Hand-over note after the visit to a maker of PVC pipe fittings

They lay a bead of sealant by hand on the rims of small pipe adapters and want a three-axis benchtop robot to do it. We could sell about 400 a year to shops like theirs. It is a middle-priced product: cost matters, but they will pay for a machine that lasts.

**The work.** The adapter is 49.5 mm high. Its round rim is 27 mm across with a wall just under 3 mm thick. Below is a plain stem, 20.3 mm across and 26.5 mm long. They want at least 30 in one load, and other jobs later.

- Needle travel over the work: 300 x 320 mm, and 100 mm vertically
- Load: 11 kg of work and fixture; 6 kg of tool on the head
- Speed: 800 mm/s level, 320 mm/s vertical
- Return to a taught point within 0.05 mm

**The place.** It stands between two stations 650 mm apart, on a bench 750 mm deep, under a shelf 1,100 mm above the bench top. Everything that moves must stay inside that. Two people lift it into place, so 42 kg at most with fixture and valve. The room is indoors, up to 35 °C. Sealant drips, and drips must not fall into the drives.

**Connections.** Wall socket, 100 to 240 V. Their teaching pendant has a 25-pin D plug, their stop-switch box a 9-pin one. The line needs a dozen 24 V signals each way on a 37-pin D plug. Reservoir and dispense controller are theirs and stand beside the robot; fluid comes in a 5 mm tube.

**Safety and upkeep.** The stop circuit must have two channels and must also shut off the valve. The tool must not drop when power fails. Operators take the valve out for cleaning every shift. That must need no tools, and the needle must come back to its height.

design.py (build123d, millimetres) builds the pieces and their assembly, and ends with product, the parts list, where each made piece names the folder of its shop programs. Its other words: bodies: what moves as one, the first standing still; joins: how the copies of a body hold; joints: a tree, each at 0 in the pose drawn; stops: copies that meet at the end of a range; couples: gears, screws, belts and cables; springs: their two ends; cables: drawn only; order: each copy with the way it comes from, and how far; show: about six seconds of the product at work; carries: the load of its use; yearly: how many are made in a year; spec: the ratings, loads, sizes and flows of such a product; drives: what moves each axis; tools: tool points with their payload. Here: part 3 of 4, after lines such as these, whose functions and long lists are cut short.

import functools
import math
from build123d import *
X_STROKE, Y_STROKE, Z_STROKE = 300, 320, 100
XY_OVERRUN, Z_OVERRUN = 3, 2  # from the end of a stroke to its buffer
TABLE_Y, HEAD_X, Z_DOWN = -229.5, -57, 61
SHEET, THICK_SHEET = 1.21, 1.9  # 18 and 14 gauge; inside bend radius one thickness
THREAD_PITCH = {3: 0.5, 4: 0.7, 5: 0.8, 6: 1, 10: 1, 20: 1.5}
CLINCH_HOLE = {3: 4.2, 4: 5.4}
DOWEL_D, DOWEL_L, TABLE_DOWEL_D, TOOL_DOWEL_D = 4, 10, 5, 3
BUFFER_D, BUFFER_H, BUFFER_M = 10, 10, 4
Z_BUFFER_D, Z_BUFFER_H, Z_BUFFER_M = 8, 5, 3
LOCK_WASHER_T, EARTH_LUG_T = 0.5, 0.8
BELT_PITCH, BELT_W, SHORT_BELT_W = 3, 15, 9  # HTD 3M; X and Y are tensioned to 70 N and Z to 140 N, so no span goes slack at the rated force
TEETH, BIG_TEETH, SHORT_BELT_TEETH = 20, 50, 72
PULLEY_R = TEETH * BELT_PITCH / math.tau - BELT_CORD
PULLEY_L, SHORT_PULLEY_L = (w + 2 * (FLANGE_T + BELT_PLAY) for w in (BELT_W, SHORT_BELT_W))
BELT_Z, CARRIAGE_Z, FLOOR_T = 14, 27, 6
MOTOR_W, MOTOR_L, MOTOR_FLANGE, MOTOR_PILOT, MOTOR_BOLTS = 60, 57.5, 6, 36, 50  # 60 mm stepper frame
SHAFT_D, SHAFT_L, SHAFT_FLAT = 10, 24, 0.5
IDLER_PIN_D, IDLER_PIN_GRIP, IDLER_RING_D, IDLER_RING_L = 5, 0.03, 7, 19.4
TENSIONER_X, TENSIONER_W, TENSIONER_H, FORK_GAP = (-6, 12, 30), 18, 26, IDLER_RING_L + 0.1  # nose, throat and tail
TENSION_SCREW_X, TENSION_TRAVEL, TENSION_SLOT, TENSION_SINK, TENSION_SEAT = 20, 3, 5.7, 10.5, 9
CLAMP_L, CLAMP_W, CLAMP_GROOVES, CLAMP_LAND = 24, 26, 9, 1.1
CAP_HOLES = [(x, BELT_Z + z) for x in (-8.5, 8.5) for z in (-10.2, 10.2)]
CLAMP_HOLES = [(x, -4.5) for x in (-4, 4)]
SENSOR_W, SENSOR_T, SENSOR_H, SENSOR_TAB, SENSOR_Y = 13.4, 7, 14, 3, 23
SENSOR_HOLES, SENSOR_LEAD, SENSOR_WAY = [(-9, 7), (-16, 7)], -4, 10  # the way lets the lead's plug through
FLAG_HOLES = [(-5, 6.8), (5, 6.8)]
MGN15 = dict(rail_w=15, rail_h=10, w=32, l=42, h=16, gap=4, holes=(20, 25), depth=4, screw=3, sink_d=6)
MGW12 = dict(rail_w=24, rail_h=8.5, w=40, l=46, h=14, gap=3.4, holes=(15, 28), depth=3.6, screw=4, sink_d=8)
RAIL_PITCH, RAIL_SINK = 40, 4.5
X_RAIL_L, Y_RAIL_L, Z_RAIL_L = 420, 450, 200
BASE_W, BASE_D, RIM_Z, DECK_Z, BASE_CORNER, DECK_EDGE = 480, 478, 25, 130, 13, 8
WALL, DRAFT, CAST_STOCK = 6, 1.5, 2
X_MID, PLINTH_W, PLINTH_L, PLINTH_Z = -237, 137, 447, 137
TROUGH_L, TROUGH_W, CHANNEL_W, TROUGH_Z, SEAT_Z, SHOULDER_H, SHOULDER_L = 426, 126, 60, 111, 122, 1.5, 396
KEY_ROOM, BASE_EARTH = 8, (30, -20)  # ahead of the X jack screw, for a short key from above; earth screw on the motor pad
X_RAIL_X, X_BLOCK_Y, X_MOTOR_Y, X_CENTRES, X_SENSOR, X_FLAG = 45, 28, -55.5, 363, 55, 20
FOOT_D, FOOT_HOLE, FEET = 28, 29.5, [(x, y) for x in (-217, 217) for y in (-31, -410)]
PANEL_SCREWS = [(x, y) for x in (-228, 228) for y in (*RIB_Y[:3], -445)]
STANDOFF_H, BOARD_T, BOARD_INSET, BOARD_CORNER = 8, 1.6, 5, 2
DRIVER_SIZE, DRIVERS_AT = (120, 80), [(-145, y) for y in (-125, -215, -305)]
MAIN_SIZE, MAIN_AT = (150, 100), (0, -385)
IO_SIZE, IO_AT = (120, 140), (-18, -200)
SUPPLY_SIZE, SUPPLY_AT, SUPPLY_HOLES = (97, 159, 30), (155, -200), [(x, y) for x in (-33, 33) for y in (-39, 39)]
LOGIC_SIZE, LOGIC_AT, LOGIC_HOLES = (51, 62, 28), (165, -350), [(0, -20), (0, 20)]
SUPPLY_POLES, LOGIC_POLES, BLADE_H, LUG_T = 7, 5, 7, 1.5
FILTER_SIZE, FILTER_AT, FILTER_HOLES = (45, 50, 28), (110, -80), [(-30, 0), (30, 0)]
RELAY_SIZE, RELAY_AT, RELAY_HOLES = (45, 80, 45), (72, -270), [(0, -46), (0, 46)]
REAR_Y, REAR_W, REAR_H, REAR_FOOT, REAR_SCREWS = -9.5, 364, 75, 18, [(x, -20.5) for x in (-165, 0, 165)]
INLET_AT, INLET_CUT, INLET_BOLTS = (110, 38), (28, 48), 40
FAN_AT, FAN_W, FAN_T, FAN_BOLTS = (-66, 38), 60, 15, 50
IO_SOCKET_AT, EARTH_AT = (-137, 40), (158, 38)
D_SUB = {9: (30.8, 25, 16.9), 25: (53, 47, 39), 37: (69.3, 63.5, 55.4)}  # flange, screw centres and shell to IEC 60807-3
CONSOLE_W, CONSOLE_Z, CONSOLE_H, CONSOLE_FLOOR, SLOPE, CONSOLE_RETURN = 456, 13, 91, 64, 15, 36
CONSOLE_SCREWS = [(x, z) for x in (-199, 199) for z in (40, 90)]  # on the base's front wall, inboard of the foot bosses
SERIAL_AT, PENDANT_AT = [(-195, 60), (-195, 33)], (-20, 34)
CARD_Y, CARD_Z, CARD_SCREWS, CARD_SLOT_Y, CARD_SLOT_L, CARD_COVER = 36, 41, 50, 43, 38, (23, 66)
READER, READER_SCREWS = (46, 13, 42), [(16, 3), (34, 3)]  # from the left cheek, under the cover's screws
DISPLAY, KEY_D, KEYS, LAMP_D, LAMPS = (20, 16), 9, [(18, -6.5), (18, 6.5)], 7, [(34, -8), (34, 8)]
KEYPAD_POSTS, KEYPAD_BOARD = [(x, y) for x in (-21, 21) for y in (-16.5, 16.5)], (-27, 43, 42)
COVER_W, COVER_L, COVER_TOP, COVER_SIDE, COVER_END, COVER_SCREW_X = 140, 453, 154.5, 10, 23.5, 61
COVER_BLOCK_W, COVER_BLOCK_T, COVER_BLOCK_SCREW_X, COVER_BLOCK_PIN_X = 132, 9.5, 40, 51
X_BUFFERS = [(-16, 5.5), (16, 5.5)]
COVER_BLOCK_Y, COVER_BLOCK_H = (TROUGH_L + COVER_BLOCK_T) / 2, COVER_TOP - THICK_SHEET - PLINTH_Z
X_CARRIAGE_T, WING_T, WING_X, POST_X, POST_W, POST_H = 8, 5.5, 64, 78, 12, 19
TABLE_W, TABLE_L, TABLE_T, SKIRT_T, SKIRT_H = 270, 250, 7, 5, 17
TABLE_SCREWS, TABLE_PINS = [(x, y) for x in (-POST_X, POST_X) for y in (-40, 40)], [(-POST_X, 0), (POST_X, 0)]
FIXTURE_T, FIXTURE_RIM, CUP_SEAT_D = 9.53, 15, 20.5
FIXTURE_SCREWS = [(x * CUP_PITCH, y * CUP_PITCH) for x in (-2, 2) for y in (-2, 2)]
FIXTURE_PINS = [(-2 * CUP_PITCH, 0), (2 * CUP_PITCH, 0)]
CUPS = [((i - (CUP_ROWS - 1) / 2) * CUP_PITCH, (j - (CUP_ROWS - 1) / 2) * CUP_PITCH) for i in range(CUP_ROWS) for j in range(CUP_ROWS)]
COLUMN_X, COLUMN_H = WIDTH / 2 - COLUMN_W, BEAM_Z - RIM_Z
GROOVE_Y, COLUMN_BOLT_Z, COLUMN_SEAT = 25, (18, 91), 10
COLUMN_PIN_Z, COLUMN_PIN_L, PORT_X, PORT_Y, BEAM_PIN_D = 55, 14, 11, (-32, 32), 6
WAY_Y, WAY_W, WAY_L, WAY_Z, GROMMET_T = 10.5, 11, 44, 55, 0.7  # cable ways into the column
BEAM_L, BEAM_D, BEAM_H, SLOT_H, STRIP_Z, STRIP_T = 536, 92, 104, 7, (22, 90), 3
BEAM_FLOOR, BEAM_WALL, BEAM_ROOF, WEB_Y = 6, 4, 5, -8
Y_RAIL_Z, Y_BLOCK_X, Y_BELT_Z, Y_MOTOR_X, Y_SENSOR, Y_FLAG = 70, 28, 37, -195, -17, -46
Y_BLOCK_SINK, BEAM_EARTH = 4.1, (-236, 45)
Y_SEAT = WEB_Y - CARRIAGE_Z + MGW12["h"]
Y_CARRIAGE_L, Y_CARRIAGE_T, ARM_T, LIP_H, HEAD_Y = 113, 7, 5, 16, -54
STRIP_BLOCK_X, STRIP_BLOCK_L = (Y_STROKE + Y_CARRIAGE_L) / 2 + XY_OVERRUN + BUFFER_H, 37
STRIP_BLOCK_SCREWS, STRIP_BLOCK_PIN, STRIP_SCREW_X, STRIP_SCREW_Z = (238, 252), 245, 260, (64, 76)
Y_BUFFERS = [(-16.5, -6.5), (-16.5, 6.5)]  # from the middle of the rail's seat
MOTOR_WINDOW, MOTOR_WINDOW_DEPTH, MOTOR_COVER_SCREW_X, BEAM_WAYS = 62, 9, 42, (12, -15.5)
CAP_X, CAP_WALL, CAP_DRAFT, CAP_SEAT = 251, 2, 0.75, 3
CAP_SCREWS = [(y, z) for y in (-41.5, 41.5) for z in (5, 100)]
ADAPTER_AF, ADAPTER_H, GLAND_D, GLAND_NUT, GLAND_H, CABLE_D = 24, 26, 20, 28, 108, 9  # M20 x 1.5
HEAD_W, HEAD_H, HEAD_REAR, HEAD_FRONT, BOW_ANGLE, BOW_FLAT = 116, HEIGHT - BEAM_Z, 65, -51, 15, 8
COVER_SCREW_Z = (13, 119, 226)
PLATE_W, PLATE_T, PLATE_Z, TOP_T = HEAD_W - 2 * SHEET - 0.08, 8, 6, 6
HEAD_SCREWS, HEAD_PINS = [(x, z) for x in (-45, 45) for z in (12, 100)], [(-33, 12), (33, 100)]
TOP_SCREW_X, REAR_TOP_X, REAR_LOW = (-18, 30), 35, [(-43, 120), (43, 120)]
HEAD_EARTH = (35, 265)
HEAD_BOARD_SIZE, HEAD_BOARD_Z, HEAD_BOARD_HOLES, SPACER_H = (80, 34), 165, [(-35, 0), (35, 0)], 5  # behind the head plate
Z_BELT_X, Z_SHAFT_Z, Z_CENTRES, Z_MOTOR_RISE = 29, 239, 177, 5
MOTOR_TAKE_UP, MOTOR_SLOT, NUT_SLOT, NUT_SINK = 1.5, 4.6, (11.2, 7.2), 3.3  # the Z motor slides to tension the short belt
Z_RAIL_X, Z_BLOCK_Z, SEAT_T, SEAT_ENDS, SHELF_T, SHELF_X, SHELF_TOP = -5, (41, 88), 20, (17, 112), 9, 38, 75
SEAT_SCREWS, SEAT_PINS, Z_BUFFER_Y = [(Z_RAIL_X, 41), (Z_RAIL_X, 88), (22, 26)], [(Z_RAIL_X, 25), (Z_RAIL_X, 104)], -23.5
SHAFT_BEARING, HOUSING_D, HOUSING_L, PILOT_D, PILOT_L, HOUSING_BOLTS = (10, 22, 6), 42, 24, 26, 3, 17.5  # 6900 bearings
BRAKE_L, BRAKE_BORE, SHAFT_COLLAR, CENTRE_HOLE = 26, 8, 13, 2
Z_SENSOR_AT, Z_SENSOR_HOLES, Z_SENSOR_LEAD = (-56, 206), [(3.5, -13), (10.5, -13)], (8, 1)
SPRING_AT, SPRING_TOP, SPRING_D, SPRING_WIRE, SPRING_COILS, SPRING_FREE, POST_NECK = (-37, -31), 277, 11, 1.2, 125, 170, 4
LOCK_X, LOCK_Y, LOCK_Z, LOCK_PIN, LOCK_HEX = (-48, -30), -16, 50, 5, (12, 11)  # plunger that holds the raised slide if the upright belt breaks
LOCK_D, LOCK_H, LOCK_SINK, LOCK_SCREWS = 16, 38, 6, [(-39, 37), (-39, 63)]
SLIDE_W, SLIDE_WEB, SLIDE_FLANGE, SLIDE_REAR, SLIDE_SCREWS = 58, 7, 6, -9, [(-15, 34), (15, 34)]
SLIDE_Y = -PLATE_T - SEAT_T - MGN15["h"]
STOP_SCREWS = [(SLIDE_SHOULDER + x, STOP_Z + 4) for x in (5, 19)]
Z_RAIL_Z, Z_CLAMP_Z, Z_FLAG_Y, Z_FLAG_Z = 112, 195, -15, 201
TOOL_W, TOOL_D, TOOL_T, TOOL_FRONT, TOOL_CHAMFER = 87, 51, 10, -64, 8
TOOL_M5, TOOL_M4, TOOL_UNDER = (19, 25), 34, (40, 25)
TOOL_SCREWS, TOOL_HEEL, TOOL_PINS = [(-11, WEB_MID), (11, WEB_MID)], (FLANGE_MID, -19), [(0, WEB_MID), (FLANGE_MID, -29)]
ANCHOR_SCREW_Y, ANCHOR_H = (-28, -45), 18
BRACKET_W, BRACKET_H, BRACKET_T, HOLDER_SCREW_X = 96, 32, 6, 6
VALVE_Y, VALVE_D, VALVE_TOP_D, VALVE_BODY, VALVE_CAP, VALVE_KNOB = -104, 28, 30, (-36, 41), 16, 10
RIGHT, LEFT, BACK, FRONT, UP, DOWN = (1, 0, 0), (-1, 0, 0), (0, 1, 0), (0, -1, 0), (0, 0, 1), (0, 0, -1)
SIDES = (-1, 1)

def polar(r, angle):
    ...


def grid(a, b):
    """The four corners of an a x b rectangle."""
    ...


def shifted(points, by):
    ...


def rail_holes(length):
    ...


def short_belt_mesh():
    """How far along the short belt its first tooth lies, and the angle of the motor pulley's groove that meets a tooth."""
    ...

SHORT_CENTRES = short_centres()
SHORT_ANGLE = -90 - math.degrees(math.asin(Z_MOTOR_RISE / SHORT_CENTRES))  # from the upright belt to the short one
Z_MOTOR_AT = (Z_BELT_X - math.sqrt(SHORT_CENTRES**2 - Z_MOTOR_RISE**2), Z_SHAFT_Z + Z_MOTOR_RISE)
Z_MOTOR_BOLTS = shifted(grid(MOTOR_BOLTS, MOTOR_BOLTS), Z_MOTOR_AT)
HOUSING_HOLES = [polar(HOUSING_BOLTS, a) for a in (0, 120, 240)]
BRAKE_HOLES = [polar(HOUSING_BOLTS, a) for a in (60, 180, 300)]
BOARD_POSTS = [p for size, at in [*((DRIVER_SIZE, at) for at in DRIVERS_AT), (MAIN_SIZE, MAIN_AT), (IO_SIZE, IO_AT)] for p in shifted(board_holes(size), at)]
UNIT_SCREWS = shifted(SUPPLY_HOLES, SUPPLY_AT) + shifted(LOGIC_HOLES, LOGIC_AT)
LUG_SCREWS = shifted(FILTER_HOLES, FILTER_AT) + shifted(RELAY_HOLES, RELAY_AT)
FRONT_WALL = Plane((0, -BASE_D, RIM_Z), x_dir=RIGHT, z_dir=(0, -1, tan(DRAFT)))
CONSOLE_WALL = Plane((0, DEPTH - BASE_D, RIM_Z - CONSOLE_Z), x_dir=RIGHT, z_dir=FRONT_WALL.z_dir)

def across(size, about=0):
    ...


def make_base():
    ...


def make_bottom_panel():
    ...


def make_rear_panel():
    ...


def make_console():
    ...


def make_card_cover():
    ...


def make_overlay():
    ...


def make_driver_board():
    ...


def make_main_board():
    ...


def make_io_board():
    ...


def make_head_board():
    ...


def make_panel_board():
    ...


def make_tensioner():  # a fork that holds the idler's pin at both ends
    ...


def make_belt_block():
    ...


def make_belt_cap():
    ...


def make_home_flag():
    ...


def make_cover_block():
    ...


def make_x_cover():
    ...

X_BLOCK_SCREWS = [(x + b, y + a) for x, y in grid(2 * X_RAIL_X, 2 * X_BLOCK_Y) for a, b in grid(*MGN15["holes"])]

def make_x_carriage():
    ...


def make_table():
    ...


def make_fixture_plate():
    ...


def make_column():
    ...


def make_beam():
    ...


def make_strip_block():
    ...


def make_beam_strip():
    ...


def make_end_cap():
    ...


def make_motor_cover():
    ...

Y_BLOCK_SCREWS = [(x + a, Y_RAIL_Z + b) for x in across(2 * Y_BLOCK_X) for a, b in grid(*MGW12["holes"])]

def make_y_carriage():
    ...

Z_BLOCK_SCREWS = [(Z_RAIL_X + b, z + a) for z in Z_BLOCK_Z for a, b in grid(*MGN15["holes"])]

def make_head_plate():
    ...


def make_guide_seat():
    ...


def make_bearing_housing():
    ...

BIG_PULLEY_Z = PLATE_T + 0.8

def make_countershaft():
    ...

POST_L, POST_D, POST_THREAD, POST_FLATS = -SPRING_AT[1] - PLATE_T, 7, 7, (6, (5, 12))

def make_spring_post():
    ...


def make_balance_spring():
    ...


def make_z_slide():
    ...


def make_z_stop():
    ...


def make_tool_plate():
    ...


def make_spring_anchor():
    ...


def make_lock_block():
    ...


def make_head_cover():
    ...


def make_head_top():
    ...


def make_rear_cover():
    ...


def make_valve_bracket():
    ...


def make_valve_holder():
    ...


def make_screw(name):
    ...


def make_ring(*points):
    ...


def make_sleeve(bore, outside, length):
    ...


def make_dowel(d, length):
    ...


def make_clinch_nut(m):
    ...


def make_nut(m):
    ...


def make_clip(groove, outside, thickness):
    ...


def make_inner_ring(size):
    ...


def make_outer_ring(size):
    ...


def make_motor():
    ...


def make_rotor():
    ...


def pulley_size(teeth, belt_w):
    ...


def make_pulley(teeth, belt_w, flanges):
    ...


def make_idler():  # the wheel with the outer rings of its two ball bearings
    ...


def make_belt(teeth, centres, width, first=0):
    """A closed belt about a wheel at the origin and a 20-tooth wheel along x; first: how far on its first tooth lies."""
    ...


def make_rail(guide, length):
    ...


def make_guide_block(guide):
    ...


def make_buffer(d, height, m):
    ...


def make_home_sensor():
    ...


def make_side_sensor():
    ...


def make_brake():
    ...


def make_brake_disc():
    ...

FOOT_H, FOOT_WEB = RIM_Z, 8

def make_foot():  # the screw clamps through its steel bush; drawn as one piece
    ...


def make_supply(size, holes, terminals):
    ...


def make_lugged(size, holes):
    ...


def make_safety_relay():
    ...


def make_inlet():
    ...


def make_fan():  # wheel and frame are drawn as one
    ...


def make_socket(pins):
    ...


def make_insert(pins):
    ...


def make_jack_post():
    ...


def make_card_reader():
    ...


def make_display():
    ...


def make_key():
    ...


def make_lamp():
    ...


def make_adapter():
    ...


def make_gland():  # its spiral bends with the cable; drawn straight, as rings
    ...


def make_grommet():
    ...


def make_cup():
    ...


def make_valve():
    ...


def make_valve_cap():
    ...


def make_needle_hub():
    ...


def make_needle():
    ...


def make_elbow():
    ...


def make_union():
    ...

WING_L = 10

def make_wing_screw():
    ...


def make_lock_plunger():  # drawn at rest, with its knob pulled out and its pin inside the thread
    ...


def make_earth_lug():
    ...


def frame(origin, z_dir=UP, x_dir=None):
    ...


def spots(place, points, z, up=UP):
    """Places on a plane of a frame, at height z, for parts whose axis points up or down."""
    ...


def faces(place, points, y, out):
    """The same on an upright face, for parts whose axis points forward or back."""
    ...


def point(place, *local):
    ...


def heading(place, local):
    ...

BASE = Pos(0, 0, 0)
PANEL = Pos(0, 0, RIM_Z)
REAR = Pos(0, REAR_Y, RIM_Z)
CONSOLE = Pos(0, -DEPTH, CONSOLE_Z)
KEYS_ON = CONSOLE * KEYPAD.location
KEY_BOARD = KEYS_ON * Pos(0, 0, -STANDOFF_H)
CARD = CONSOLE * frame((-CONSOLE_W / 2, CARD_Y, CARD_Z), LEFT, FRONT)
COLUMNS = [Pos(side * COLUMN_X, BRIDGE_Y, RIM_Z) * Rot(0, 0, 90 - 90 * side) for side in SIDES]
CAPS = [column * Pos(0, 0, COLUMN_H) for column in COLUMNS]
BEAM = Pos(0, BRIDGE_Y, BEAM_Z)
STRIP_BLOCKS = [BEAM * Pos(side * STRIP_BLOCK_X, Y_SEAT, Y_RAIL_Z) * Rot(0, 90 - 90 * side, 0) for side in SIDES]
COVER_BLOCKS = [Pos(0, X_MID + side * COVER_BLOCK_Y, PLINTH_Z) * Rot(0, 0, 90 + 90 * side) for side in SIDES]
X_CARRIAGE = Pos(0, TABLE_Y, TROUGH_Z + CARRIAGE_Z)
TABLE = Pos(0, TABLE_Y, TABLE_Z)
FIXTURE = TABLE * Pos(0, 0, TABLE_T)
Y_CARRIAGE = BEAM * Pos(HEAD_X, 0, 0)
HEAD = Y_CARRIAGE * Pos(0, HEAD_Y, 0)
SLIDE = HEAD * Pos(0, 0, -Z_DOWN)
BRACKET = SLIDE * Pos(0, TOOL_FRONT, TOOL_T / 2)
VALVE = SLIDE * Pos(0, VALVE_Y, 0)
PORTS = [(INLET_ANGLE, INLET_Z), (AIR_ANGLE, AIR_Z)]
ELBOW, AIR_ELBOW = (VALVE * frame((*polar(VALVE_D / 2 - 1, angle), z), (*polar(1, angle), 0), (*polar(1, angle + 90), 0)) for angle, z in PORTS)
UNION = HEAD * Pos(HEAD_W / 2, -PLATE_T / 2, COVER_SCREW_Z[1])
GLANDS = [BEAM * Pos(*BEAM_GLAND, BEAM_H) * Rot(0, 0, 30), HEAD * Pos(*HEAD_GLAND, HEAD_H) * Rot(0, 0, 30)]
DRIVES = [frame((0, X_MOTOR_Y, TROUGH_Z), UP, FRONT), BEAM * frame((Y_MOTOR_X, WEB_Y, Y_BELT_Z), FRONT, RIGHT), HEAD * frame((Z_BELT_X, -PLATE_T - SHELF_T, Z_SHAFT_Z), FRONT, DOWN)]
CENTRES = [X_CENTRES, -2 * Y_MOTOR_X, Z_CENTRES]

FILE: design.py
IDLERS = [drive * Pos(centres, 0, 0) for drive, centres in zip(DRIVES, CENTRES)]
CLAMPS = [drive * Pos(x, 0, 0) for drive, x in zip(DRIVES, (X_MOTOR_Y - TABLE_Y, HEAD_X - Y_MOTOR_X, Z_SHAFT_Z - Z_CLAMP_Z + Z_DOWN))]
BELT_CAPS = [clamp * frame((0, -PULLEY_R - CLAMP_LAND, BELT_Z), FRONT, RIGHT) for clamp in CLAMPS]
COUNTERSHAFT = DRIVES[2] * Pos(0, 0, -PLATE_T - SHELF_T)
SHORT_BELT = COUNTERSHAFT * Rot(0, 0, SHORT_ANGLE)
MOTORS = [drive * Pos(0, 0, -FLOOR_T) for drive in DRIVES[:2]] + [HEAD * frame((Z_MOTOR_AT[0], 0, Z_MOTOR_AT[1]), FRONT, DOWN)]
ROTORS = MOTORS[:2] + [SHORT_BELT * Pos(SHORT_CENTRES, 0, 0) * Rot(0, 0, short_belt_mesh()[1])]
PULLEYS = [drive * Pos(0, 0, BELT_Z - PULLEY_L / 2) for drive in DRIVES]
SHORT_PULLEY, BIG_PULLEY = ROTORS[2] * Pos(0, 0, BIG_PULLEY_Z), COUNTERSHAFT * Pos(0, 0, BIG_PULLEY_Z)
SET_SCREWS = [place * frame((*polar(SHAFT_D / 2 - SHAFT_FLAT + length, angle), height / 2), (*polar(1, angle), 0))
              for place, height, length in [*((p, PULLEY_L, 3) for p in PULLEYS), (SHORT_PULLEY, SHORT_PULLEY_L, 3), (BIG_PULLEY, SHORT_PULLEY_L, 12)] for angle in (0, 90)]
SHAFT_BEARINGS = [COUNTERSHAFT * Pos(0, 0, z) for z in (PILOT_L - SHAFT_BEARING[2], -HOUSING_L)]
SENSORS = [DRIVES[0] * Pos(X_SENSOR, SENSOR_Y, 0) * Rot(0, 0, 180), DRIVES[1] * Pos(Y_SENSOR, -SENSOR_Y, 0)]
Z_SENSOR = HEAD * Pos(Z_SENSOR_AT[0], -PLATE_T, Z_SENSOR_AT[1])
FLAGS = [CLAMPS[0] * Pos(X_FLAG, SENSOR_Y, CARRIAGE_Z) * Rot(0, 0, 180), CLAMPS[1] * Pos(Y_FLAG, -SENSOR_Y, CARRIAGE_Z), SLIDE * frame((-SLIDE_W / 2, Z_FLAG_Y, Z_FLAG_Z), RIGHT, UP)]
X_RAILS = [frame((x, X_MID, SEAT_Z), UP, FRONT) for x in across(2 * X_RAIL_X)]
Y_RAIL = BEAM * frame((0, Y_SEAT, Y_RAIL_Z), FRONT, RIGHT)
Z_RAIL = SLIDE * frame((Z_RAIL_X, SLIDE_Y, Z_RAIL_Z), BACK, UP)
GUIDE_BLOCKS = [rail * Pos(X_MID - TABLE_Y + x, 0, 0) for rail in X_RAILS for x in across(2 * X_BLOCK_Y)] + [HEAD * frame((Z_RAIL_X, SLIDE_Y, z), BACK, UP) for z in Z_BLOCK_Z]
BUFFERS = [*(p for end in COVER_BLOCKS for p in faces(end, X_BUFFERS, COVER_BLOCK_T / 2, BACK)), *(end * frame((0, y, z), LEFT) for end in STRIP_BLOCKS for y, z in Y_BUFFERS)]
Z_BUFFERS = [HEAD * frame((Z_RAIL_X, Z_BUFFER_Y, z), way) for z, way in zip(SEAT_ENDS, (DOWN, UP))]
HEAD_BOARD = HEAD * frame((0, SPACER_H, HEAD_BOARD_Z), BACK, LEFT)
CARD_READER = CONSOLE * Pos(SHEET - CONSOLE_W / 2, CARD_Y, CARD_Z)

BOARD_Z = STANDOFF_H - THICK_SHEET
DRIVER_BOARDS, MAIN_BOARD, IO_BOARD = [PANEL * Pos(*at, BOARD_Z) for at in DRIVERS_AT], PANEL * Pos(*MAIN_AT, BOARD_Z), PANEL * Pos(*IO_AT, BOARD_Z)
SUPPLY, LOGIC, FILTER, RELAY = (PANEL * Pos(*at, 0) for at in (SUPPLY_AT, LOGIC_AT, FILTER_AT, RELAY_AT))
on_rear = lambda at, y: REAR * frame((at[0], y, at[1]), BACK, LEFT)
INLET, FAN, IO_SOCKET = on_rear(INLET_AT, 0), on_rear(FAN_AT, -SHEET), on_rear(IO_SOCKET_AT, -SHEET)
EARTH = REAR * frame((EARTH_AT[0], 0, EARTH_AT[1]), FRONT, RIGHT)
EARTH_LUGS = [EARTH * Pos(0, 0, SHEET), frame((*BASE_EARTH, TROUGH_Z - FLOOR_T), DOWN, FRONT), BEAM * frame((BEAM_EARTH[0], WEB_Y, BEAM_EARTH[1]), FRONT, UP),
              HEAD * frame((HEAD_EARTH[0], 0, HEAD_EARTH[1]), BACK, LEFT)]  # rear panel, base, bridge and head, each on bare metal
SERIALS, PENDANT = [CONSOLE * frame((x, SHEET, z), FRONT, RIGHT) for x, z in SERIAL_AT], CONSOLE * frame((PENDANT_AT[0], SHEET, PENDANT_AT[1]), FRONT, RIGHT)
WALL_SPOTS = [(x, z - RIM_Z) for x, z in CONSOLE_SCREWS]

# Screws and other standard parts: name, size and places. Those of the drives, guides and carriages go in with medium threadlocker
cap, button, sunk = "ISO4762 M{}x{}".format, "ISO7380 M{}x{}".format, "ISO10642 M{}x{}".format
rail_screws = lambda rail, guide, length: spots(rail, [(x, 0) for x in rail_holes(length)], guide["rail_h"] - RAIL_SINK)
COVER_SIDES = [HEAD * frame((side * HEAD_W / 2, -PLATE_T / 2, z), (side, 0, 0)) for side in SIDES for z in COVER_SCREW_Z]
SCREWS = {
    "Rail screw": (cap(3, 12), [p for rail in X_RAILS for p in rail_screws(rail, MGN15, X_RAIL_L)] + rail_screws(Z_RAIL, MGN15, Z_RAIL_L)),
    "Wide rail screw": (cap(4, 10), rail_screws(Y_RAIL, MGW12, Y_RAIL_L)),
    "Motor screw": (cap(4, 12), [p for motor in MOTORS[:2] for p in spots(motor, grid(MOTOR_BOLTS, MOTOR_BOLTS), -MOTOR_FLANGE, DOWN)]),
    "Z motor screw": (cap(4, 14), faces(HEAD, Z_MOTOR_BOLTS, MOTOR_FLANGE, BACK)),
    "Set screw": ("ISO4026 M3x3", SET_SCREWS[:-2]),
    "Long set screw": ("ISO4026 M3x12", SET_SCREWS[-2:]),
    "Jack screw": ("ISO4026 M4x8", [idler * frame((TENSION_SCREW_X + 5 / 2 + 8, 0, TENSION_SEAT / 2), RIGHT) for idler in IDLERS]),
    "Tensioner screw": (cap(5, 16), [idler * Pos(TENSION_SCREW_X, 0, TENSION_SEAT + 1) for idler in IDLERS]),
    "Belt cap screw": (button(3, 8), [p for place in BELT_CAPS for p in spots(place, shifted(CAP_HOLES, (0, -BELT_Z)), THICK_SHEET)]),
    "Belt block screw": (cap(3, 10), [p for clamp, t in zip(CLAMPS, (X_CARRIAGE_T, Y_CARRIAGE_T, SLIDE_WEB)) for p in spots(clamp, CLAMP_HOLES, CARRIAGE_Z + t - 3.2)]),
    "Sensor screw": (button(3, 8), [p for sensor in SENSORS for p in spots(sensor, SENSOR_HOLES, SENSOR_TAB)] + faces(Z_SENSOR, Z_SENSOR_HOLES, -SENSOR_TAB, FRONT)),
    "Flag screw": (button(3, 5), [p for flag in FLAGS for p in spots(flag, FLAG_HOLES, -SHEET, DOWN)]),
    "Carriage screw": (cap(3, 8), spots(X_CARRIAGE, X_BLOCK_SCREWS, X_CARRIAGE_T - 3.2)),
    "Y carriage screw": (cap(3, 6), faces(Y_CARRIAGE, Y_BLOCK_SCREWS, WEB_Y - CARRIAGE_Z - Y_CARRIAGE_T + Y_BLOCK_SINK, FRONT)),
    "Cover block screw": (cap(4, 16), [p for end in COVER_BLOCKS for p in spots(end, [(x, 0) for x in across(2 * COVER_BLOCK_SCREW_X)], COVER_BLOCK_H - 6.5)]),
    "X cover screw": (button(3, 6), spots(Pos(0, X_MID, 0), grid(2 * COVER_SCREW_X, 2 * COVER_BLOCK_Y), COVER_TOP)),
    "Table screw": (cap(4, 12), spots(TABLE, TABLE_SCREWS, TABLE_T - 4.2)),
    "Fixture screw": (sunk(4, 16), spots(FIXTURE, FIXTURE_SCREWS, FIXTURE_T)),
    "Column bolt": (cap(6, 20), [column * frame((COLUMN_SEAT, y, z), RIGHT) for column in COLUMNS for y in across(2 * GROOVE_Y) for z in COLUMN_BOLT_Z]),
    "Beam bolt": (cap(6, 20), [p for place in CAPS for p in spots(place, [(PORT_X, y) for y in PORT_Y], BEAM_FLOOR)]),
    "Strip block screw": (cap(4, 16), [p for end in STRIP_BLOCKS for p in faces(end, [(x - STRIP_BLOCK_X, 0) for x in STRIP_BLOCK_SCREWS], 12 - BEAM_D / 2 + STRIP_T - Y_SEAT, FRONT)]),
    "Strip screw": (sunk(3, 8), faces(BEAM, [(x, z) for x in across(2 * STRIP_SCREW_X) for z in STRIP_SCREW_Z], -BEAM_D / 2, FRONT)),
    "End cap screw": (cap(3, 10), [place * frame((BEAM_L / 2 - COLUMN_X + CAP_SEAT, y, z), RIGHT) for place in CAPS for y, z in CAP_SCREWS]),
    "Motor cover screw": (button(3, 5), faces(BEAM, [(x, Y_BELT_Z) for x in across(2 * MOTOR_COVER_SCREW_X, Y_MOTOR_X)], BEAM_D / 2 + SHEET, BACK)),
    "Head screw": (cap(5, 14), faces(HEAD, HEAD_SCREWS, -PLATE_T, FRONT)),
    "Seat screw": (cap(4, 12), faces(HEAD, SEAT_SCREWS, -4.2, BACK)),
    "Lock screw": (cap(4, 16), faces(HEAD, LOCK_SCREWS, LOCK_SINK - PLATE_T - LOCK_D, FRONT)),
    "Guide block screw": (cap(3, 12), faces(HEAD, Z_BLOCK_SCREWS, -PLATE_T - 11.5, BACK)),

    "Housing screw": (sunk(3, 14), spots(COUNTERSHAFT, HOUSING_HOLES, PLATE_T)),
    "Brake screw": (cap(3, 30), spots(COUNTERSHAFT, BRAKE_HOLES, -HOUSING_L - BRAKE_L, DOWN)),
    "Stop screw": (cap(4, 16), faces(SLIDE, STOP_SCREWS, SLIDE_Y - SLIDE_WEB, FRONT)),
    "Blanking screw": (button(4, 6), faces(SLIDE, SLIDE_SCREWS, SLIDE_Y - SLIDE_WEB, FRONT)),
    "Tool plate screw": (cap(4, 16), spots(SLIDE, TOOL_SCREWS, 4.2, DOWN)),
    "Heel screw": (cap(3, 16), spots(SLIDE, [TOOL_HEEL], 3.2, DOWN)),
    "Anchor screw": (cap(3, 6), [SLIDE * frame((-TOOL_W / 2 - SHEET, y, TOOL_T / 2), LEFT) for y in ANCHOR_SCREW_Y]),
    "Head board screw": (cap(3, 12), spots(HEAD_BOARD, HEAD_BOARD_HOLES, BOARD_T)),
    "Head top screw": (sunk(4, 12), spots(HEAD, [(x, -PLATE_T / 2) for x in TOP_SCREW_X], HEAD_H)),
    "Rear cover screw": (button(3, 6), faces(HEAD, [(x, HEAD_H - TOP_T / 2) for x in across(2 * REAR_TOP_X)], HEAD_REAR, BACK)),
    "Rear flange screw": (button(3, 12), faces(HEAD, REAR_LOW, -PLATE_T, FRONT)),
    "Head cover screw": (button(3, 6), COVER_SIDES[:4] + COVER_SIDES[5:]),
    "Union screw": (button(3, 8), [COVER_SIDES[4] * Pos(0, 0, 2)]),
    "Bracket screw": (cap(5, 16), faces(BRACKET, [(x, 0) for x in across(2 * TOOL_M5[1])], -BRACKET_T, FRONT)),
    "Holder screw": (sunk(4, 12), faces(BRACKET, [(x, 0) for x in across(2 * HOLDER_SCREW_X)], 0, BACK)),
    "Console screw": (cap(4, 10), spots(FRONT_WALL.location, WALL_SPOTS, -WALL * math.cos(math.radians(DRAFT)), DOWN)),
    "Card screw": (button(3, 6), spots(CARD, [(0, y) for y in across(CARD_SCREWS)], SHEET)),
    "Reader screw": (button(3, 6), spots(CARD_READER, READER_SCREWS, -CARD_Z, DOWN)),
    "Board screw": (cap(3, 6), spots(PANEL, BOARD_POSTS, BOARD_Z + BOARD_T) + spots(KEY_BOARD, KEYPAD_POSTS, -BOARD_T, DOWN)),
    "Supply screw": (button(3, 5), spots(PANEL, UNIT_SCREWS, -THICK_SHEET, DOWN)),
    "Lug screw": (cap(4, 8), spots(PANEL, LUG_SCREWS, LUG_T + LOCK_WASHER_T)),
    "Panel screw": (button(4, 8), spots(PANEL, PANEL_SCREWS + REAR_SCREWS, -THICK_SHEET, DOWN)),
    "Earth screw": (cap(4, 6), [lug * Pos(0, 0, EARTH_LUG_T + LOCK_WASHER_T) for lug in EARTH_LUGS[1:]]),
    "Inlet screw": (button(3, 8), spots(INLET, [(x, 0) for x in across(INLET_BOLTS)], 2)),
    "Fan screw": (button(3, 20), spots(FAN, grid(FAN_BOLTS, FAN_BOLTS), SHEET)),
    "Foot screw": (cap(5, 20), spots(BASE, FEET, FOOT_H - FOOT_WEB, DOWN)),
}
DOWELS = [*spots(X_CARRIAGE, TABLE_PINS, POST_H - 5), *faces(HEAD, SEAT_PINS, 5 - PLATE_T, FRONT), *faces(HEAD, HEAD_PINS, 5, FRONT),
          *spots(Pos(0, X_MID, 0), grid(2 * COVER_BLOCK_PIN_X, 2 * COVER_BLOCK_Y), PLINTH_Z - 5), *faces(BEAM, [(x, Y_RAIL_Z) for x in across(2 * STRIP_BLOCK_PIN)], Y_SEAT + 5, FRONT)]
COLUMN_DOWELS = [column * frame((-5, y, COLUMN_PIN_Z), RIGHT) for column in COLUMNS for y in across(2 * GROOVE_Y)]
CLINCH_NUTS = [*spots(CONSOLE * CONSOLE_WALL.location, WALL_SPOTS, SHEET), *spots(PANEL, LUG_SCREWS, -THICK_SHEET, DOWN), *spots(PANEL, REAR_SCREWS, SHEET)]
SMALL_CLINCH_NUTS = faces(HEAD, REAR_LOW, SHEET, BACK) + spots(CARD, [(0, y) for y in across(CARD_SCREWS)], -SHEET, DOWN)
STANDOFFS = spots(PANEL, BOARD_POSTS, -THICK_SHEET) + spots(KEYS_ON, KEYPAD_POSTS, 0, DOWN)
JACK_POSTS = [p for place, pins in [*((s, 9) for s in SERIALS), (PENDANT, 25), (IO_SOCKET, 37)] for p in spots(place, [(x, 0) for x in across(D_SUB[pins][1])], SHEET)]
NUTS = spots(INLET, [(x, 0) for x in across(INLET_BOLTS)], -SHEET, DOWN) + spots(FAN, grid(FAN_BOLTS, FAN_BOLTS), -FAN_T, DOWN)


def each(piece, places):
    return [place * piece for place in places]


def screws(name):
    return each(make_screw(SCREWS[name][0]), SCREWS[name][1])


if __name__ == "__main__":
    assembly = Compound(children=[
        BASE * make_base(),  # Base-1
        PANEL * make_bottom_panel(),  # Bottom panel-1
        REAR * make_rear_panel(),  # Rear panel-1
        CONSOLE * make_console(),  # Console-1
        CARD * make_card_cover(),  # Card cover-1
        KEYS_ON * make_overlay(),  # Overlay-1
        *each(make_foot(), spots(BASE, FEET, 0)),  # Foot
        *each(make_driver_board(), DRIVER_BOARDS),  # Driver board
        MAIN_BOARD * make_main_board(),  # Main board-1
        IO_BOARD * make_io_board(),  # IO board-1
        KEY_BOARD * Pos(0, 0, -BOARD_T) * make_panel_board(),  # Panel board-1
        KEY_BOARD * make_display(),  # Display-1
        *each(make_key(), [KEY_BOARD * Pos(*p) for p in KEYS]),  # Key switch
        *each(make_lamp(), spots(KEY_BOARD, LAMPS, 0)),  # Lamp
        CARD_READER * make_card_reader(),  # Card reader-1
        *each(make_socket(9), SERIALS),  # Serial socket
        *each(make_insert(9), SERIALS),  # Serial insert
        PENDANT * make_socket(25),  # Pendant socket-1
        PENDANT * make_insert(25),  # Pendant insert-1
        IO_SOCKET * make_socket(37),  # IO socket-1
        IO_SOCKET * make_insert(37),  # IO insert-1
        SUPPLY * make_supply(SUPPLY_SIZE, SUPPLY_HOLES, SUPPLY_POLES),  # Motor supply-1
        LOGIC * make_supply(LOGIC_SIZE, LOGIC_HOLES, LOGIC_POLES),  # Logic supply-1
        FILTER * make_lugged(FILTER_SIZE, FILTER_HOLES),  # Mains filter-1
        RELAY * make_safety_relay(),  # Safety relay-1
        INLET * make_inlet(),  # Mains inlet-1
        FAN * make_fan(),  # Fan-1
        EARTH * make_ring((0, 0), (4, 0), (4, 11.5), (3.1, 12), (0, 12)),  # Earth stud-1
        *each(make_earth_lug(), EARTH_LUGS),  # Earth lug
        *each(make_sleeve(4.3, 8, LOCK_WASHER_T), [*(lug * Pos(0, 0, EARTH_LUG_T) for lug in EARTH_LUGS), *spots(PANEL, LUG_SCREWS, LUG_T)]),  # Lock washer
        EARTH_LUGS[0] * Pos(0, 0, EARTH_LUG_T + LOCK_WASHER_T) * make_nut(4),  # Earth nut-1
        *each(make_motor(), MOTORS),  # Motor
        *each(make_rotor(), ROTORS),  # Rotor
        *each(make_pulley(TEETH, BELT_W, 1), PULLEYS),  # Drive pulley
        *each(make_tensioner(), IDLERS),  # Tensioner
        *each(make_dowel(IDLER_PIN_D, TENSIONER_H), IDLERS),  # Idler pin
        *each(make_idler(), [idler * Pos(0, 0, BELT_Z - PULLEY_L / 2) for idler in IDLERS]),  # Idler
        *each(make_sleeve(IDLER_PIN_D, IDLER_RING_D, IDLER_RING_L), [idler * Pos(0, 0, BELT_Z - FORK_GAP / 2) for idler in IDLERS]),  # Idler inner ring
        *each(make_sleeve(5.3, 10, 1), [idler * Pos(TENSION_SCREW_X, 0, TENSION_SEAT) for idler in IDLERS]),  # Washer
        DRIVES[0] * Pos(0, 0, BELT_Z) * make_belt(TEETH, CENTRES[0], BELT_W),  # X belt-1
        DRIVES[1] * Pos(0, 0, BELT_Z) * make_belt(TEETH, CENTRES[1], BELT_W),  # Y belt-1
        DRIVES[2] * Pos(0, 0, BELT_Z) * make_belt(TEETH, CENTRES[2], BELT_W),  # Z belt-1
        *each(make_belt_block(), CLAMPS),  # Belt block
        *each(make_belt_cap(), BELT_CAPS),  # Belt cap
        *each(make_home_flag(), FLAGS),  # Home flag
        *each(make_home_sensor(), SENSORS),  # Home sensor
        *each(make_buffer(BUFFER_D, BUFFER_H, BUFFER_M), BUFFERS),  # Buffer
        *each(make_buffer(Z_BUFFER_D, Z_BUFFER_H, Z_BUFFER_M), Z_BUFFERS),  # Z buffer
        *each(make_rail(MGN15, X_RAIL_L), X_RAILS),  # X rail
        *each(make_guide_block(MGN15), GUIDE_BLOCKS),  # Guide block
        X_CARRIAGE * make_x_carriage(),  # X carriage-1
        *each(make_cover_block(), COVER_BLOCKS),  # Cover block
        Pos(0, X_MID, COVER_TOP) * make_x_cover(),  # X cover-1
        TABLE * make_table(),  # Table-1
        FIXTURE * make_fixture_plate(),  # Fixture plate-1
        *each(make_cup(), [FIXTURE * Pos(x, y, 0) for x, y in CUPS]),  # Cup
        *each(make_column(), COLUMNS),  # Column
        *each(make_grommet(), [COLUMNS[0] * frame((0, y, WAY_Z), RIGHT, BACK) for y in across(2 * WAY_Y)]),  # Grommet
        BEAM * make_beam(),  # Beam-1
        Y_RAIL * make_rail(MGW12, Y_RAIL_L),  # Y rail-1
        *each(make_guide_block(MGW12), [Y_RAIL * Pos(x, 0, 0) for x in across(2 * Y_BLOCK_X, HEAD_X)]),  # Wide guide block
        Y_CARRIAGE * make_y_carriage(),  # Y carriage-1
        *each(make_strip_block(), STRIP_BLOCKS),  # Strip block
        BEAM * Pos(0, -BEAM_D / 2, sum(STRIP_Z) / 2) * make_beam_strip(),  # Beam strip-1
        *each(make_end_cap(), CAPS),  # End cap
        BEAM * Pos(Y_MOTOR_X, BEAM_D / 2, Y_BELT_Z) * make_motor_cover(),  # Motor cover-1
        *each(make_adapter(), GLANDS),  # Gland adapter
        *each(make_gland(), [place * Pos(0, 0, ADAPTER_H) for place in GLANDS]),  # Gland
        HEAD * make_head_plate(),  # Head plate-1
        HEAD * Pos(0, -PLATE_T, 0) * make_guide_seat(),  # Guide seat-1
        COUNTERSHAFT * make_bearing_housing(),  # Bearing housing-1
        COUNTERSHAFT * make_countershaft(),  # Countershaft-1
        *each(make_inner_ring(SHAFT_BEARING), SHAFT_BEARINGS),  # Shaft inner ring
        *each(make_outer_ring(SHAFT_BEARING), SHAFT_BEARINGS),  # Shaft outer ring
        COUNTERSHAFT * Pos(0, 0, -HOUSING_L - 1.05) * make_clip(8, 16, 1),  # Shaft clip-1
        COUNTERSHAFT * Pos(0, 0, -HOUSING_L) * make_brake(),  # Brake-1
        COUNTERSHAFT * Pos(0, 0, -HOUSING_L) * make_brake_disc(),  # Brake disc-1
        SHORT_PULLEY * make_pulley(TEETH, SHORT_BELT_W, 2),  # Motor pulley-1
        BIG_PULLEY * make_pulley(BIG_TEETH, SHORT_BELT_W, 0),  # Big pulley-1
        SHORT_BELT * Pos(0, 0, BIG_PULLEY_Z + SHORT_PULLEY_L / 2) * make_belt(BIG_TEETH, SHORT_CENTRES, SHORT_BELT_W, short_belt_mesh()[0]),  # Short belt-1
        Z_SENSOR * make_side_sensor(),  # Z home sensor-1
        HEAD_BOARD * make_head_board(),  # Head board-1
        *each(make_sleeve(3.2, 6, SPACER_H), spots(HEAD_BOARD, HEAD_BOARD_HOLES, -SPACER_H)),  # Spacer
        HEAD * frame((SPRING_AT[0], -PLATE_T, SPRING_TOP), FRONT, RIGHT) * make_spring_post(),  # Spring post-1
        SLIDE * Pos(*SPRING_AT, ANCHOR_H) * make_balance_spring(),  # Balance spring-1
        HEAD * make_lock_block(),  # Lock block-1
        HEAD * frame((LOCK_X[0], LOCK_Y, LOCK_Z), LEFT) * make_lock_plunger(),  # Lock plunger-1
        HEAD * Pos(0, 0, HEAD_H - TOP_T) * make_head_top(),  # Head top-1
        HEAD * make_rear_cover(),  # Rear cover-1
        HEAD * make_head_cover(),  # Head cover-1
        UNION * make_union(),  # Tube union-1
        SLIDE * make_z_slide(),  # Z slide-1
        Z_RAIL * make_rail(MGN15, Z_RAIL_L),  # Z rail-1
        SLIDE * make_z_stop(),  # Z stop-1
        SLIDE * make_tool_plate(),  # Tool plate-1
        SLIDE * make_spring_anchor(),  # Spring anchor-1
        BRACKET * make_valve_bracket(),  # Valve bracket-1
        VALVE * Pos(0, 0, TOOL_T / 2) * make_valve_holder(),  # Valve holder-1
        VALVE * frame((-VALVE_D / 2 - WING_L, 0, TOOL_T / 2), LEFT, (0, 1, 1)) * make_wing_screw(),  # Wing screw-1
        VALVE * make_valve(),  # Valve-1
        VALVE * make_valve_cap(),  # Valve cap-1
        VALVE * make_needle_hub(),  # Needle hub-1
        VALVE * make_needle(),  # Needle-1
        *each(make_elbow(), [ELBOW, AIR_ELBOW]),  # Elbow
        *each(make_dowel(DOWEL_D, DOWEL_L), DOWELS),  # Dowel
        *each(make_dowel(DOWEL_D, COLUMN_PIN_L), COLUMN_DOWELS),  # Column dowel
        *each(make_dowel(TABLE_DOWEL_D, DOWEL_L), spots(FIXTURE, FIXTURE_PINS, -5)),  # Fixture dowel
        *each(make_dowel(TOOL_DOWEL_D, DOWEL_L), spots(SLIDE, TOOL_PINS, TOOL_T - 5)),  # Tool dowel
        *each(make_dowel(BEAM_PIN_D, 16), [place * Pos(PORT_X, 0, -10) for place in CAPS]),  # Beam dowel
        *each(make_clinch_nut(4), CLINCH_NUTS),  # Clinch nut
        *each(make_clinch_nut(3), SMALL_CLINCH_NUTS),  # Small clinch nut
        *each(make_sleeve(3, CLINCH_HOLE[3], STANDOFF_H), STANDOFFS),  # Standoff
        *each(make_jack_post(), JACK_POSTS),  # Jack post
        *each(make_nut(4), [HEAD * frame((x, NUT_SINK - PLATE_T, z), FRONT, RIGHT) for x, z in Z_MOTOR_BOLTS]),  # Motor nut
        *each(make_nut(3), NUTS),  # Nut
        *screws("Rail screw"),  # Rail screw
        *screws("Wide rail screw"),  # Wide rail screw
        *screws("Motor screw"),  # Motor screw
        *screws("Z motor screw"),  # Z motor screw
        *screws("Set screw"),  # Set screw
        *screws("Long set screw"),  # Long set screw
        *screws("Jack screw"),  # Jack screw
        *screws("Tensioner screw"),  # Tensioner screw
        *screws("Belt cap screw"),  # Belt cap screw
        *screws("Belt block screw"),  # Belt block screw
        *screws("Sensor screw"),  # Sensor screw
        *screws("Flag screw"),  # Flag screw
        *screws("Carriage screw"),  # Carriage screw
        *screws("Y carriage screw"),  # Y carriage screw
        *screws("Cover block screw"),  # Cover block screw
        *screws("X cover screw"),  # X cover screw
        *screws("Table screw"),  # Table screw
        *screws("Fixture screw"),  # Fixture screw
        *screws("Column bolt"),  # Column bolt
        *screws("Beam bolt"),  # Beam bolt
        *screws("Strip block screw"),  # Strip block screw
        *screws("Strip screw"),  # Strip screw
        *screws("End cap screw"),  # End cap screw
        *screws("Motor cover screw"),  # Motor cover screw
        *screws("Head screw"),  # Head screw
        *screws("Seat screw"),  # Seat screw
        *screws("Lock screw"),  # Lock screw
        *screws("Guide block screw"),  # Guide block screw
        *screws("Housing screw"),  # Housing screw
        *screws("Brake screw"),  # Brake screw
        *screws("Stop screw"),  # Stop screw
        *screws("Blanking screw"),  # Blanking screw
        *screws("Tool plate screw"),  # Tool plate screw
        *screws("Heel screw"),  # Heel screw
        *screws("Anchor screw"),  # Anchor screw
        *screws("Head board screw"),  # Head board screw
        *screws("Head top screw"),  # Head top screw
        *screws("Rear cover screw"),  # Rear cover screw
        *screws("Rear flange screw"),  # Rear flange screw
        *screws("Head cover screw"),  # Head cover screw
        *screws("Union screw"),  # Union screw
        *screws("Bracket screw"),  # Bracket screw
        *screws("Holder screw"),  # Holder screw
        *screws("Console screw"),  # Console screw
        *screws("Card screw"),  # Card screw
        *screws("Reader screw"),  # Reader screw
        *screws("Board screw"),  # Board screw
        *screws("Supply screw"),  # Supply screw
        *screws("Lug screw"),  # Lug screw
        *screws("Panel screw"),  # Panel screw
        *screws("Earth screw"),  # Earth screw
        *screws("Inlet screw"),  # Inlet screw
        *screws("Fan screw"),  # Fan screw
        *screws("Foot screw"),  # Foot screw
    ])


# ---------------------------------------------------------------- product


def named(name, *numbers):
    return [f"{name}-{n}" for n in numbers]


def all_of(name, count=None):
    return named(name, *range(1, (count or len(SCREWS[name][1])) + 1))


def share(name, count, axis):
    """The copies that belong to axis 0, 1 or 2 (X, Y or Z), where each has that many."""
    return named(name, *range(axis * count + 1, (axis + 1) * count + 1))


def made(name, material, finish, **more):
    return {name: {"folder": name.lower().replace(" ", "_"), "material": material, "finish": finish, **more}}


def bought(name, what, material, finish, grams, threads=(), **more):
    return {name: {"bought": what, "material": material, "finish": finish, "grams": grams, **({"threads": list(threads)} if threads else {}), **more}}


def thread(m, start, way, length, male=False):
    return {"male": male, "d": m, "pitch": THREAD_PITCH[m], "from": list(start), "to": list(Vector(start) + Vector(way) * length)}


def pulley_threads(teeth, belt_w):
    r, length = pulley_size(teeth, belt_w)
    return [thread(3, Vector(0, 0, length / 2) + Vector(way) * (SHAFT_D / 2 - SHAFT_FLAT), way, r - SHAFT_D / 2) for way in (RIGHT, BACK)]


def socket_pieces(name, pins, grams):
    what = f"D-subminiature socket, {pins} pins, with clinch nuts"
    return {**bought(f"{name} socket", what, "steel", "chrome", grams, [thread(3, (x, 0, 0), DOWN, 4.5) for x in across(D_SUB[pins][1])]), **bought(f"{name} insert", what, "PBT-GF30", "black plastic", pins / 50)}


STEEL, PROFILE, PLATE = "steel DC01", "aluminium 6063-T6", "aluminium 6061-T6"
WHITE, ANODISED, BLACK, ZINC = "#dfe2dc paint", "aluminium", "#18181a anodised aluminium", "zinc steel"
STEPPER = "five-phase stepper motor, 60 mm frame, 0.72 degrees, 0.83 N m, 1.4 A a phase, 10 mm shaft for 180 N across its tip"
IDLER = "toothed idler pulley HTD 3M, 20 teeth, for a 15 mm belt, flanged, on two ball bearings, bore 5"
BRAKE, DISPENSER, TIP = "permanent-magnet holding brake, shut without power, 24 V 11 W, 2 N m", "diaphragm dispensing valve with stroke adjuster", "Luer dispensing needle, 18 gauge"
belt_name = lambda length, width: f"timing belt HTD {length}-3M-{width}"
block_threads = lambda guide: [thread(3, (x, y, guide["h"]), DOWN, guide["depth"]) for x, y in grid(*guide["holes"])]
PIECES = {
    **made("Base", "aluminium A356", WHITE), **made("Bottom panel", "galvanised steel DX51D", ZINC), **made("Rear panel", "galvanised steel DX51D", ZINC),
    **made("Console", STEEL, WHITE), **made("Card cover", STEEL, WHITE), **made("Overlay", "PET", "#7d8785 plastic"),
    **made("Driver board", "FR4", "green"), **made("Main board", "FR4", "green"), **made("IO board", "FR4", "green"), **made("Panel board", "FR4", "green"), **made("Head board", "FR4", "green"),
    **made("Tensioner", "mild steel S235", ZINC), **made("Belt block", PLATE, ANODISED), **made("Belt cap", STEEL, ZINC), **made("Home flag", STEEL, ZINC),
    **made("X carriage", PROFILE, ANODISED), **made("Cover block", PLATE, ANODISED), **made("X cover", "structural steel S355", WHITE), **made("Table", PROFILE, ANODISED), **made("Fixture plate", PLATE, "#3c4650 anodised aluminium"),
    **made("Column", PROFILE, ANODISED), **made("Beam", PROFILE, ANODISED), **made("Y carriage", PROFILE, ANODISED), **made("Strip block", PLATE, ANODISED), **made("Beam strip", PLATE, ANODISED),
    **made("End cap", "ABS", "#cfcdc8 plastic"), **made("Motor cover", STEEL, ZINC),
    **made("Head plate", PLATE, ANODISED, threads=[thread(4, (SPRING_AT[0], -PLATE_T, SPRING_TOP), BACK, PLATE_T)]), **made("Guide seat", PLATE, ANODISED), **made("Bearing housing", PLATE, ANODISED), **made("Countershaft", "steel C45", "steel"),
    **made("Spring post", "free-cutting steel 11SMnPb30", ZINC, threads=[thread(4, (0, 0, 0), DOWN, POST_THREAD, True)]), **made("Balance spring", "stainless steel 304", "stainless steel"),
    **made("Head top", PLATE, WHITE), **made("Rear cover", STEEL, WHITE), **made("Head cover", STEEL, WHITE),
    **made("Z slide", PROFILE, ANODISED), **made("Z stop", PLATE, ANODISED), **made("Tool plate", PLATE, ANODISED), **made("Spring anchor", STEEL, ZINC),
    **made("Valve bracket", PLATE, BLACK), **made("Valve holder", PLATE, BLACK), **made("Lock block", PLATE, ANODISED),
    **bought("Motor", STEPPER, "steel", "blackened steel", 600), **bought("Rotor", STEPPER, "steel", "steel", 200),
    **bought("Drive pulley", "timing pulley HTD 3M, 20 teeth, for a 15 mm belt, one flange, bore 10", "aluminium", ANODISED, 9, pulley_threads(TEETH, BELT_W)),
    **bought("Idler", IDLER, "aluminium", ANODISED, 13), **bought("Idler inner ring", IDLER, "hardened steel", "steel", 3),
    **bought("Motor pulley", "timing pulley HTD 3M, 20 teeth, for a 9 mm belt, flanged, bore 10", "aluminium", ANODISED, 6, pulley_threads(TEETH, SHORT_BELT_W)),
    **bought("Big pulley", "timing pulley HTD 3M, 50 teeth, for a 9 mm belt, bore 10", "aluminium", ANODISED, 52, pulley_threads(BIG_TEETH, SHORT_BELT_W)),
    **{name: piece for axis, centres in zip("XYZ", CENTRES)
       for name, piece in bought(f"{axis} belt", belt_name(2 * centres + TEETH * BELT_PITCH, BELT_W), "rubber", "black rubber", round(centres * 0.08)).items()},
    **bought("Short belt", belt_name(SHORT_BELT_TEETH * BELT_PITCH, SHORT_BELT_W), "rubber", "black rubber", 5),
    **bought("X rail", f"linear guide rail MGN15 x {X_RAIL_L}", "hardened steel", "steel", 440), **bought("Z rail", f"linear guide rail MGN15 x {Z_RAIL_L}", "hardened steel", "steel", 210),
    **bought("Y rail", f"linear guide rail MGW12 x {Y_RAIL_L}", "hardened steel", "steel", 670),
    **bought("Guide block", "linear ball guide block MGN15C, preloaded", "hardened steel", "steel", 60, block_threads(MGN15)),
    **bought("Wide guide block", "linear ball guide block MGW12C, preloaded", "hardened steel", "steel", 71, block_threads(MGW12)),
    **bought("Brake", BRAKE, "steel", "blackened steel", 190), **bought("Brake disc", BRAKE, "steel", "steel", 25),
    **bought("Home sensor", "slotted photo sensor 5 to 24 V, upright", "PBT-GF30", "black plastic", 3), **bought("Z home sensor", "slotted photo sensor 5 to 24 V, side mounting", "PBT-GF30", "black plastic", 3),
    **bought("Buffer", "urethane buffer 10 x 10, 90 Shore A, with M4 stud", "TPU", "#d9a520 plastic", 2, [thread(BUFFER_M, (0, 0, 0), DOWN, BUFFER_M + 1, True)]),
    **bought("Z buffer", "urethane buffer 8 x 5 with M3 stud", "TPU", "#d9a520 plastic", 1, [thread(Z_BUFFER_M, (0, 0, 0), DOWN, Z_BUFFER_M + 1, True)]),
    **bought("Spacer", "spacer sleeve 6 x 5 for M3", "PA6", "#e6e4de plastic", 0.1),
    **bought("Foot", "rubber foot 28 x 25 with steel bush", "rubber", "black rubber", 16),
    **bought("Motor supply", "enclosed power supply 90 to 264 V in, 24 V 6.5 A 150 W out", "aluminium", ANODISED, 480, [thread(3, (x, y, 0), UP, 5) for x, y in SUPPLY_HOLES]),
    **bought("Logic supply", "enclosed power supply 90 to 264 V in, 5 V 3 A 15 W out", "aluminium", ANODISED, 130, [thread(3, (x, y, 0), UP, 5) for x, y in LOGIC_HOLES]),
    **bought("Mains filter", "mains filter 250 V 6 A", "steel", ZINC, 110),
    **bought("Safety relay", "two-channel self-monitoring safety relay module 24 V 3 W, with instant and 0.5 s delayed contacts 8 A", "PC", "#d8b818 plastic", 230),
    **bought("Mains inlet", "IEC C14 inlet 250 V with two-pole switch and fuse T3.15 A", "PA6", "black plastic", 35), **bought("Fan", "fan 60 x 15, 24 V 1.5 W", "PBT-GF30", "black plastic", 35),
    **bought("Earth lug", "ring terminal M4", "copper", "steel", 1), **bought("Card reader", "memory card socket module 3.3 V", "PBT-GF30", "black plastic", 25, [thread(3, (x, y, SHEET - CARD_Z), UP, 7) for x, y in READER_SCREWS]),
    **bought("Display", "two-digit seven-segment LED display", "PC", "#1c1f22 plastic", 3), **bought("Key switch", "tactile key switch with round cap", "PA6", "#4a5250 plastic", 1),
    **bought("Lamp", "LED 3 mm in a black holder", "PA6", "black plastic", 1),
    **socket_pieces("Serial", 9, 7), **socket_pieces("Pendant", 25, 12), **socket_pieces("IO", 37, 16),
    **bought("Jack post", "D-subminiature jack post M3", "brass", "chrome", 1, [thread(3, (0, 0, 0), DOWN, 5, True)]),
    **bought("Gland adapter", "hexagon thread extension M20 x 1.5, nickel-plated", "brass", "chrome", 65, [thread(20, (0, 0, 0), DOWN, BEAM_ROOF, True), thread(20, (0, 0, ADAPTER_H), DOWN, 10)]),

    **bought("Gland", "spiral cable gland M20 x 1.5", "PA6", "black plastic", 28, [thread(20, (0, 0, 0), DOWN, 8, True)]),
    **bought("Grommet", "oval edge grommet 11 x 44 for a 4 mm wall", "PA6", "black plastic", 0.5), **bought("Lock washer", "toothed lock washer DIN 6798 A M4", "steel", ZINC, 0.1),
    **bought("Valve", DISPENSER, "aluminium", BLACK, 130, [thread(5, (*polar(VALVE_D / 2 - 1, angle), z), (*polar(-1, angle), 0), 6) for angle, z in PORTS]), **bought("Valve cap", DISPENSER, "aluminium", ANODISED, 32),
    **bought("Needle hub", TIP, "PP", "#b5541e plastic", 0.4), **bought("Needle", TIP, "stainless steel", "stainless steel", 0.1),
    **bought("Elbow", "push-in elbow M5 for 5 mm tube", "PBT-GF30", "black plastic", 5, [thread(5, (0, 0, 0), DOWN, 4, True)]),
    **bought("Tube union", "push-in union for 5 mm tube, with mounting lug", "PBT-GF30", "black plastic", 4),
    **bought("Wing screw", "wing screw M4", "stainless steel", "chrome", 4, [thread(4, (0, 0, 0), DOWN, WING_L, True)]),
    **bought("Lock plunger", "indexing plunger M10 x 1 with rest position, pin 5 mm", "steel", "blackened steel", 30, [thread(10, (0, 0, 0), DOWN, LOCK_X[1] - LOCK_X[0], True)]),
    **bought("Cup", "PVC pipe adapter 1/2 inch, the work", "PVC", "#e6e4de plastic", 14, prop=True),
    **{name: {"bought": size} for name, (size, _) in SCREWS.items()},
    **{name: {"bought": size} for name, size in {
        "Shaft inner ring": "BEARING 6900", "Shaft outer ring": "BEARING 6900", "Shaft clip": "DIN6799 8", "Idler pin": f"ISO2338 {IDLER_PIN_D}x{TENSIONER_H}",
        "Washer": "ISO7089 M5", "Dowel": f"ISO2338 {DOWEL_D}x{DOWEL_L}", "Column dowel": f"ISO2338 {DOWEL_D}x{COLUMN_PIN_L}", "Tool dowel": f"ISO2338 {TOOL_DOWEL_D}x{DOWEL_L}",
        "Fixture dowel": f"ISO2338 {TABLE_DOWEL_D}x{DOWEL_L}", "Beam dowel": f"ISO2338 {BEAM_PIN_D}x16", "Clinch nut": "CLINCH M4",
        "Small clinch nut": "CLINCH M3", "Standoff": f"STANDOFF M3x{STANDOFF_H}", "Earth stud": "STUD M4x12", "Earth nut": "ISO4032 M4", "Motor nut": "ISO4032 M4", "Nut": "ISO4032 M3"}.items()},
}
PIECES["Column bolt"]["finish"] = "blackened steel"

X_RAIL_SCREWS, Z_RAIL_SCREWS = all_of("Rail screw")[: 2 * len(rail_holes(X_RAIL_L))], all_of("Rail screw")[2 * len(rail_holes(X_RAIL_L)):]
clamp_parts = lambda a: [f"Belt block-{a + 1}", f"Belt cap-{a + 1}", f"Home flag-{a + 1}", *share("Belt cap screw", 4, a), *share("Belt block screw", 2, a), *share("Flag screw", 2, a)]
BODIES = {
    "frame": ["Base-1"],
    "table": ["X carriage-1", "Table-1", "Fixture plate-1", *all_of("Guide block", 4), *all_of("Carriage screw"), *clamp_parts(0), *all_of("Table screw"), *all_of("Fixture screw"), *all_of("Dowel", 2),
              *all_of("Fixture dowel", 2), *all_of("Cup", len(CUPS))],
    "head": ["Y carriage-1", *all_of("Wide guide block", 2), *all_of("Y carriage screw"), *clamp_parts(1), *named("Guide block", 5, 6), *named("Dowel", 3, 4, 5, 6), *all_of("Z buffer", 2), "Gland adapter-2", "Gland-2",
             *(f"{name}-1" for name in ("Head plate", "Guide seat", "Bearing housing", "Brake", "Z belt", "Short belt", "Z home sensor", "Head board", "Spring post", "Balance spring", "Head top", "Rear cover", "Head cover", "Tube union", "Lock block", "Lock plunger")),
             *(f"{name}-3" for name in ("Motor", "Tensioner", "Idler pin", "Idler inner ring", "Washer", "Jack screw", "Tensioner screw")),
             *all_of("Spacer", 2), *all_of("Motor nut", 4), "Earth lug-4", "Lock washer-4", "Earth screw-3", *share("Sensor screw", 2, 2), *all_of("Shaft outer ring", 2), *all_of("Small clinch nut", 2),
             *(copy for name in ("Z motor", "Head", "Seat", "Guide block", "Housing", "Brake", "Head board", "Head top", "Rear cover", "Rear flange", "Head cover", "Union", "Lock") for copy in all_of(f"{name} screw"))],
    "slide": [*(f"{name}-1" for name in ("Z slide", "Z rail", "Z stop", "Tool plate", "Spring anchor", "Valve bracket", "Valve holder", "Wing screw", "Valve", "Valve cap", "Needle hub", "Needle")),
              *all_of("Elbow", 2), *all_of("Tool dowel", 2), *Z_RAIL_SCREWS, *clamp_parts(2), *(copy for name in ("Stop", "Blanking", "Tool plate", "Heel", "Anchor", "Bracket", "Holder") for copy in all_of(f"{name} screw"))],
    "x rotor": ["Rotor-1", "Drive pulley-1", *share("Set screw", 2, 0)],
    "y rotor": ["Rotor-2", "Drive pulley-2", *share("Set screw", 2, 1)],
    "z rotor": ["Rotor-3", "Motor pulley-1", *share("Set screw", 2, 3)],
    "countershaft": ["Countershaft-1", "Drive pulley-3", "Big pulley-1", "Shaft clip-1", "Brake disc-1", *all_of("Shaft inner ring", 2), *share("Set screw", 2, 2), *all_of("Long set screw")],
    **{f"{axis} idler": [f"Idler-{a + 1}"] for a, axis in enumerate("xyz")},
}

X_RANGE = [y - TABLE_Y for y in across(X_STROKE + 2 * XY_OVERRUN, X_MID)]
Y_RANGE = [x - HEAD_X for x in across(Y_STROKE + 2 * XY_OVERRUN)]
Z_RANGE = [Z_DOWN - Z_STROKE - Z_OVERRUN, Z_DOWN + Z_OVERRUN]
TURN_PER_MM = 360 / (TEETH * BELT_PITCH)


def hinge(name, on, place, z):
    return {"name": name, "type": "hinge", "on": on, "moves": name, "at": point(place, 0, 0, z), "axis": heading(place, UP)}
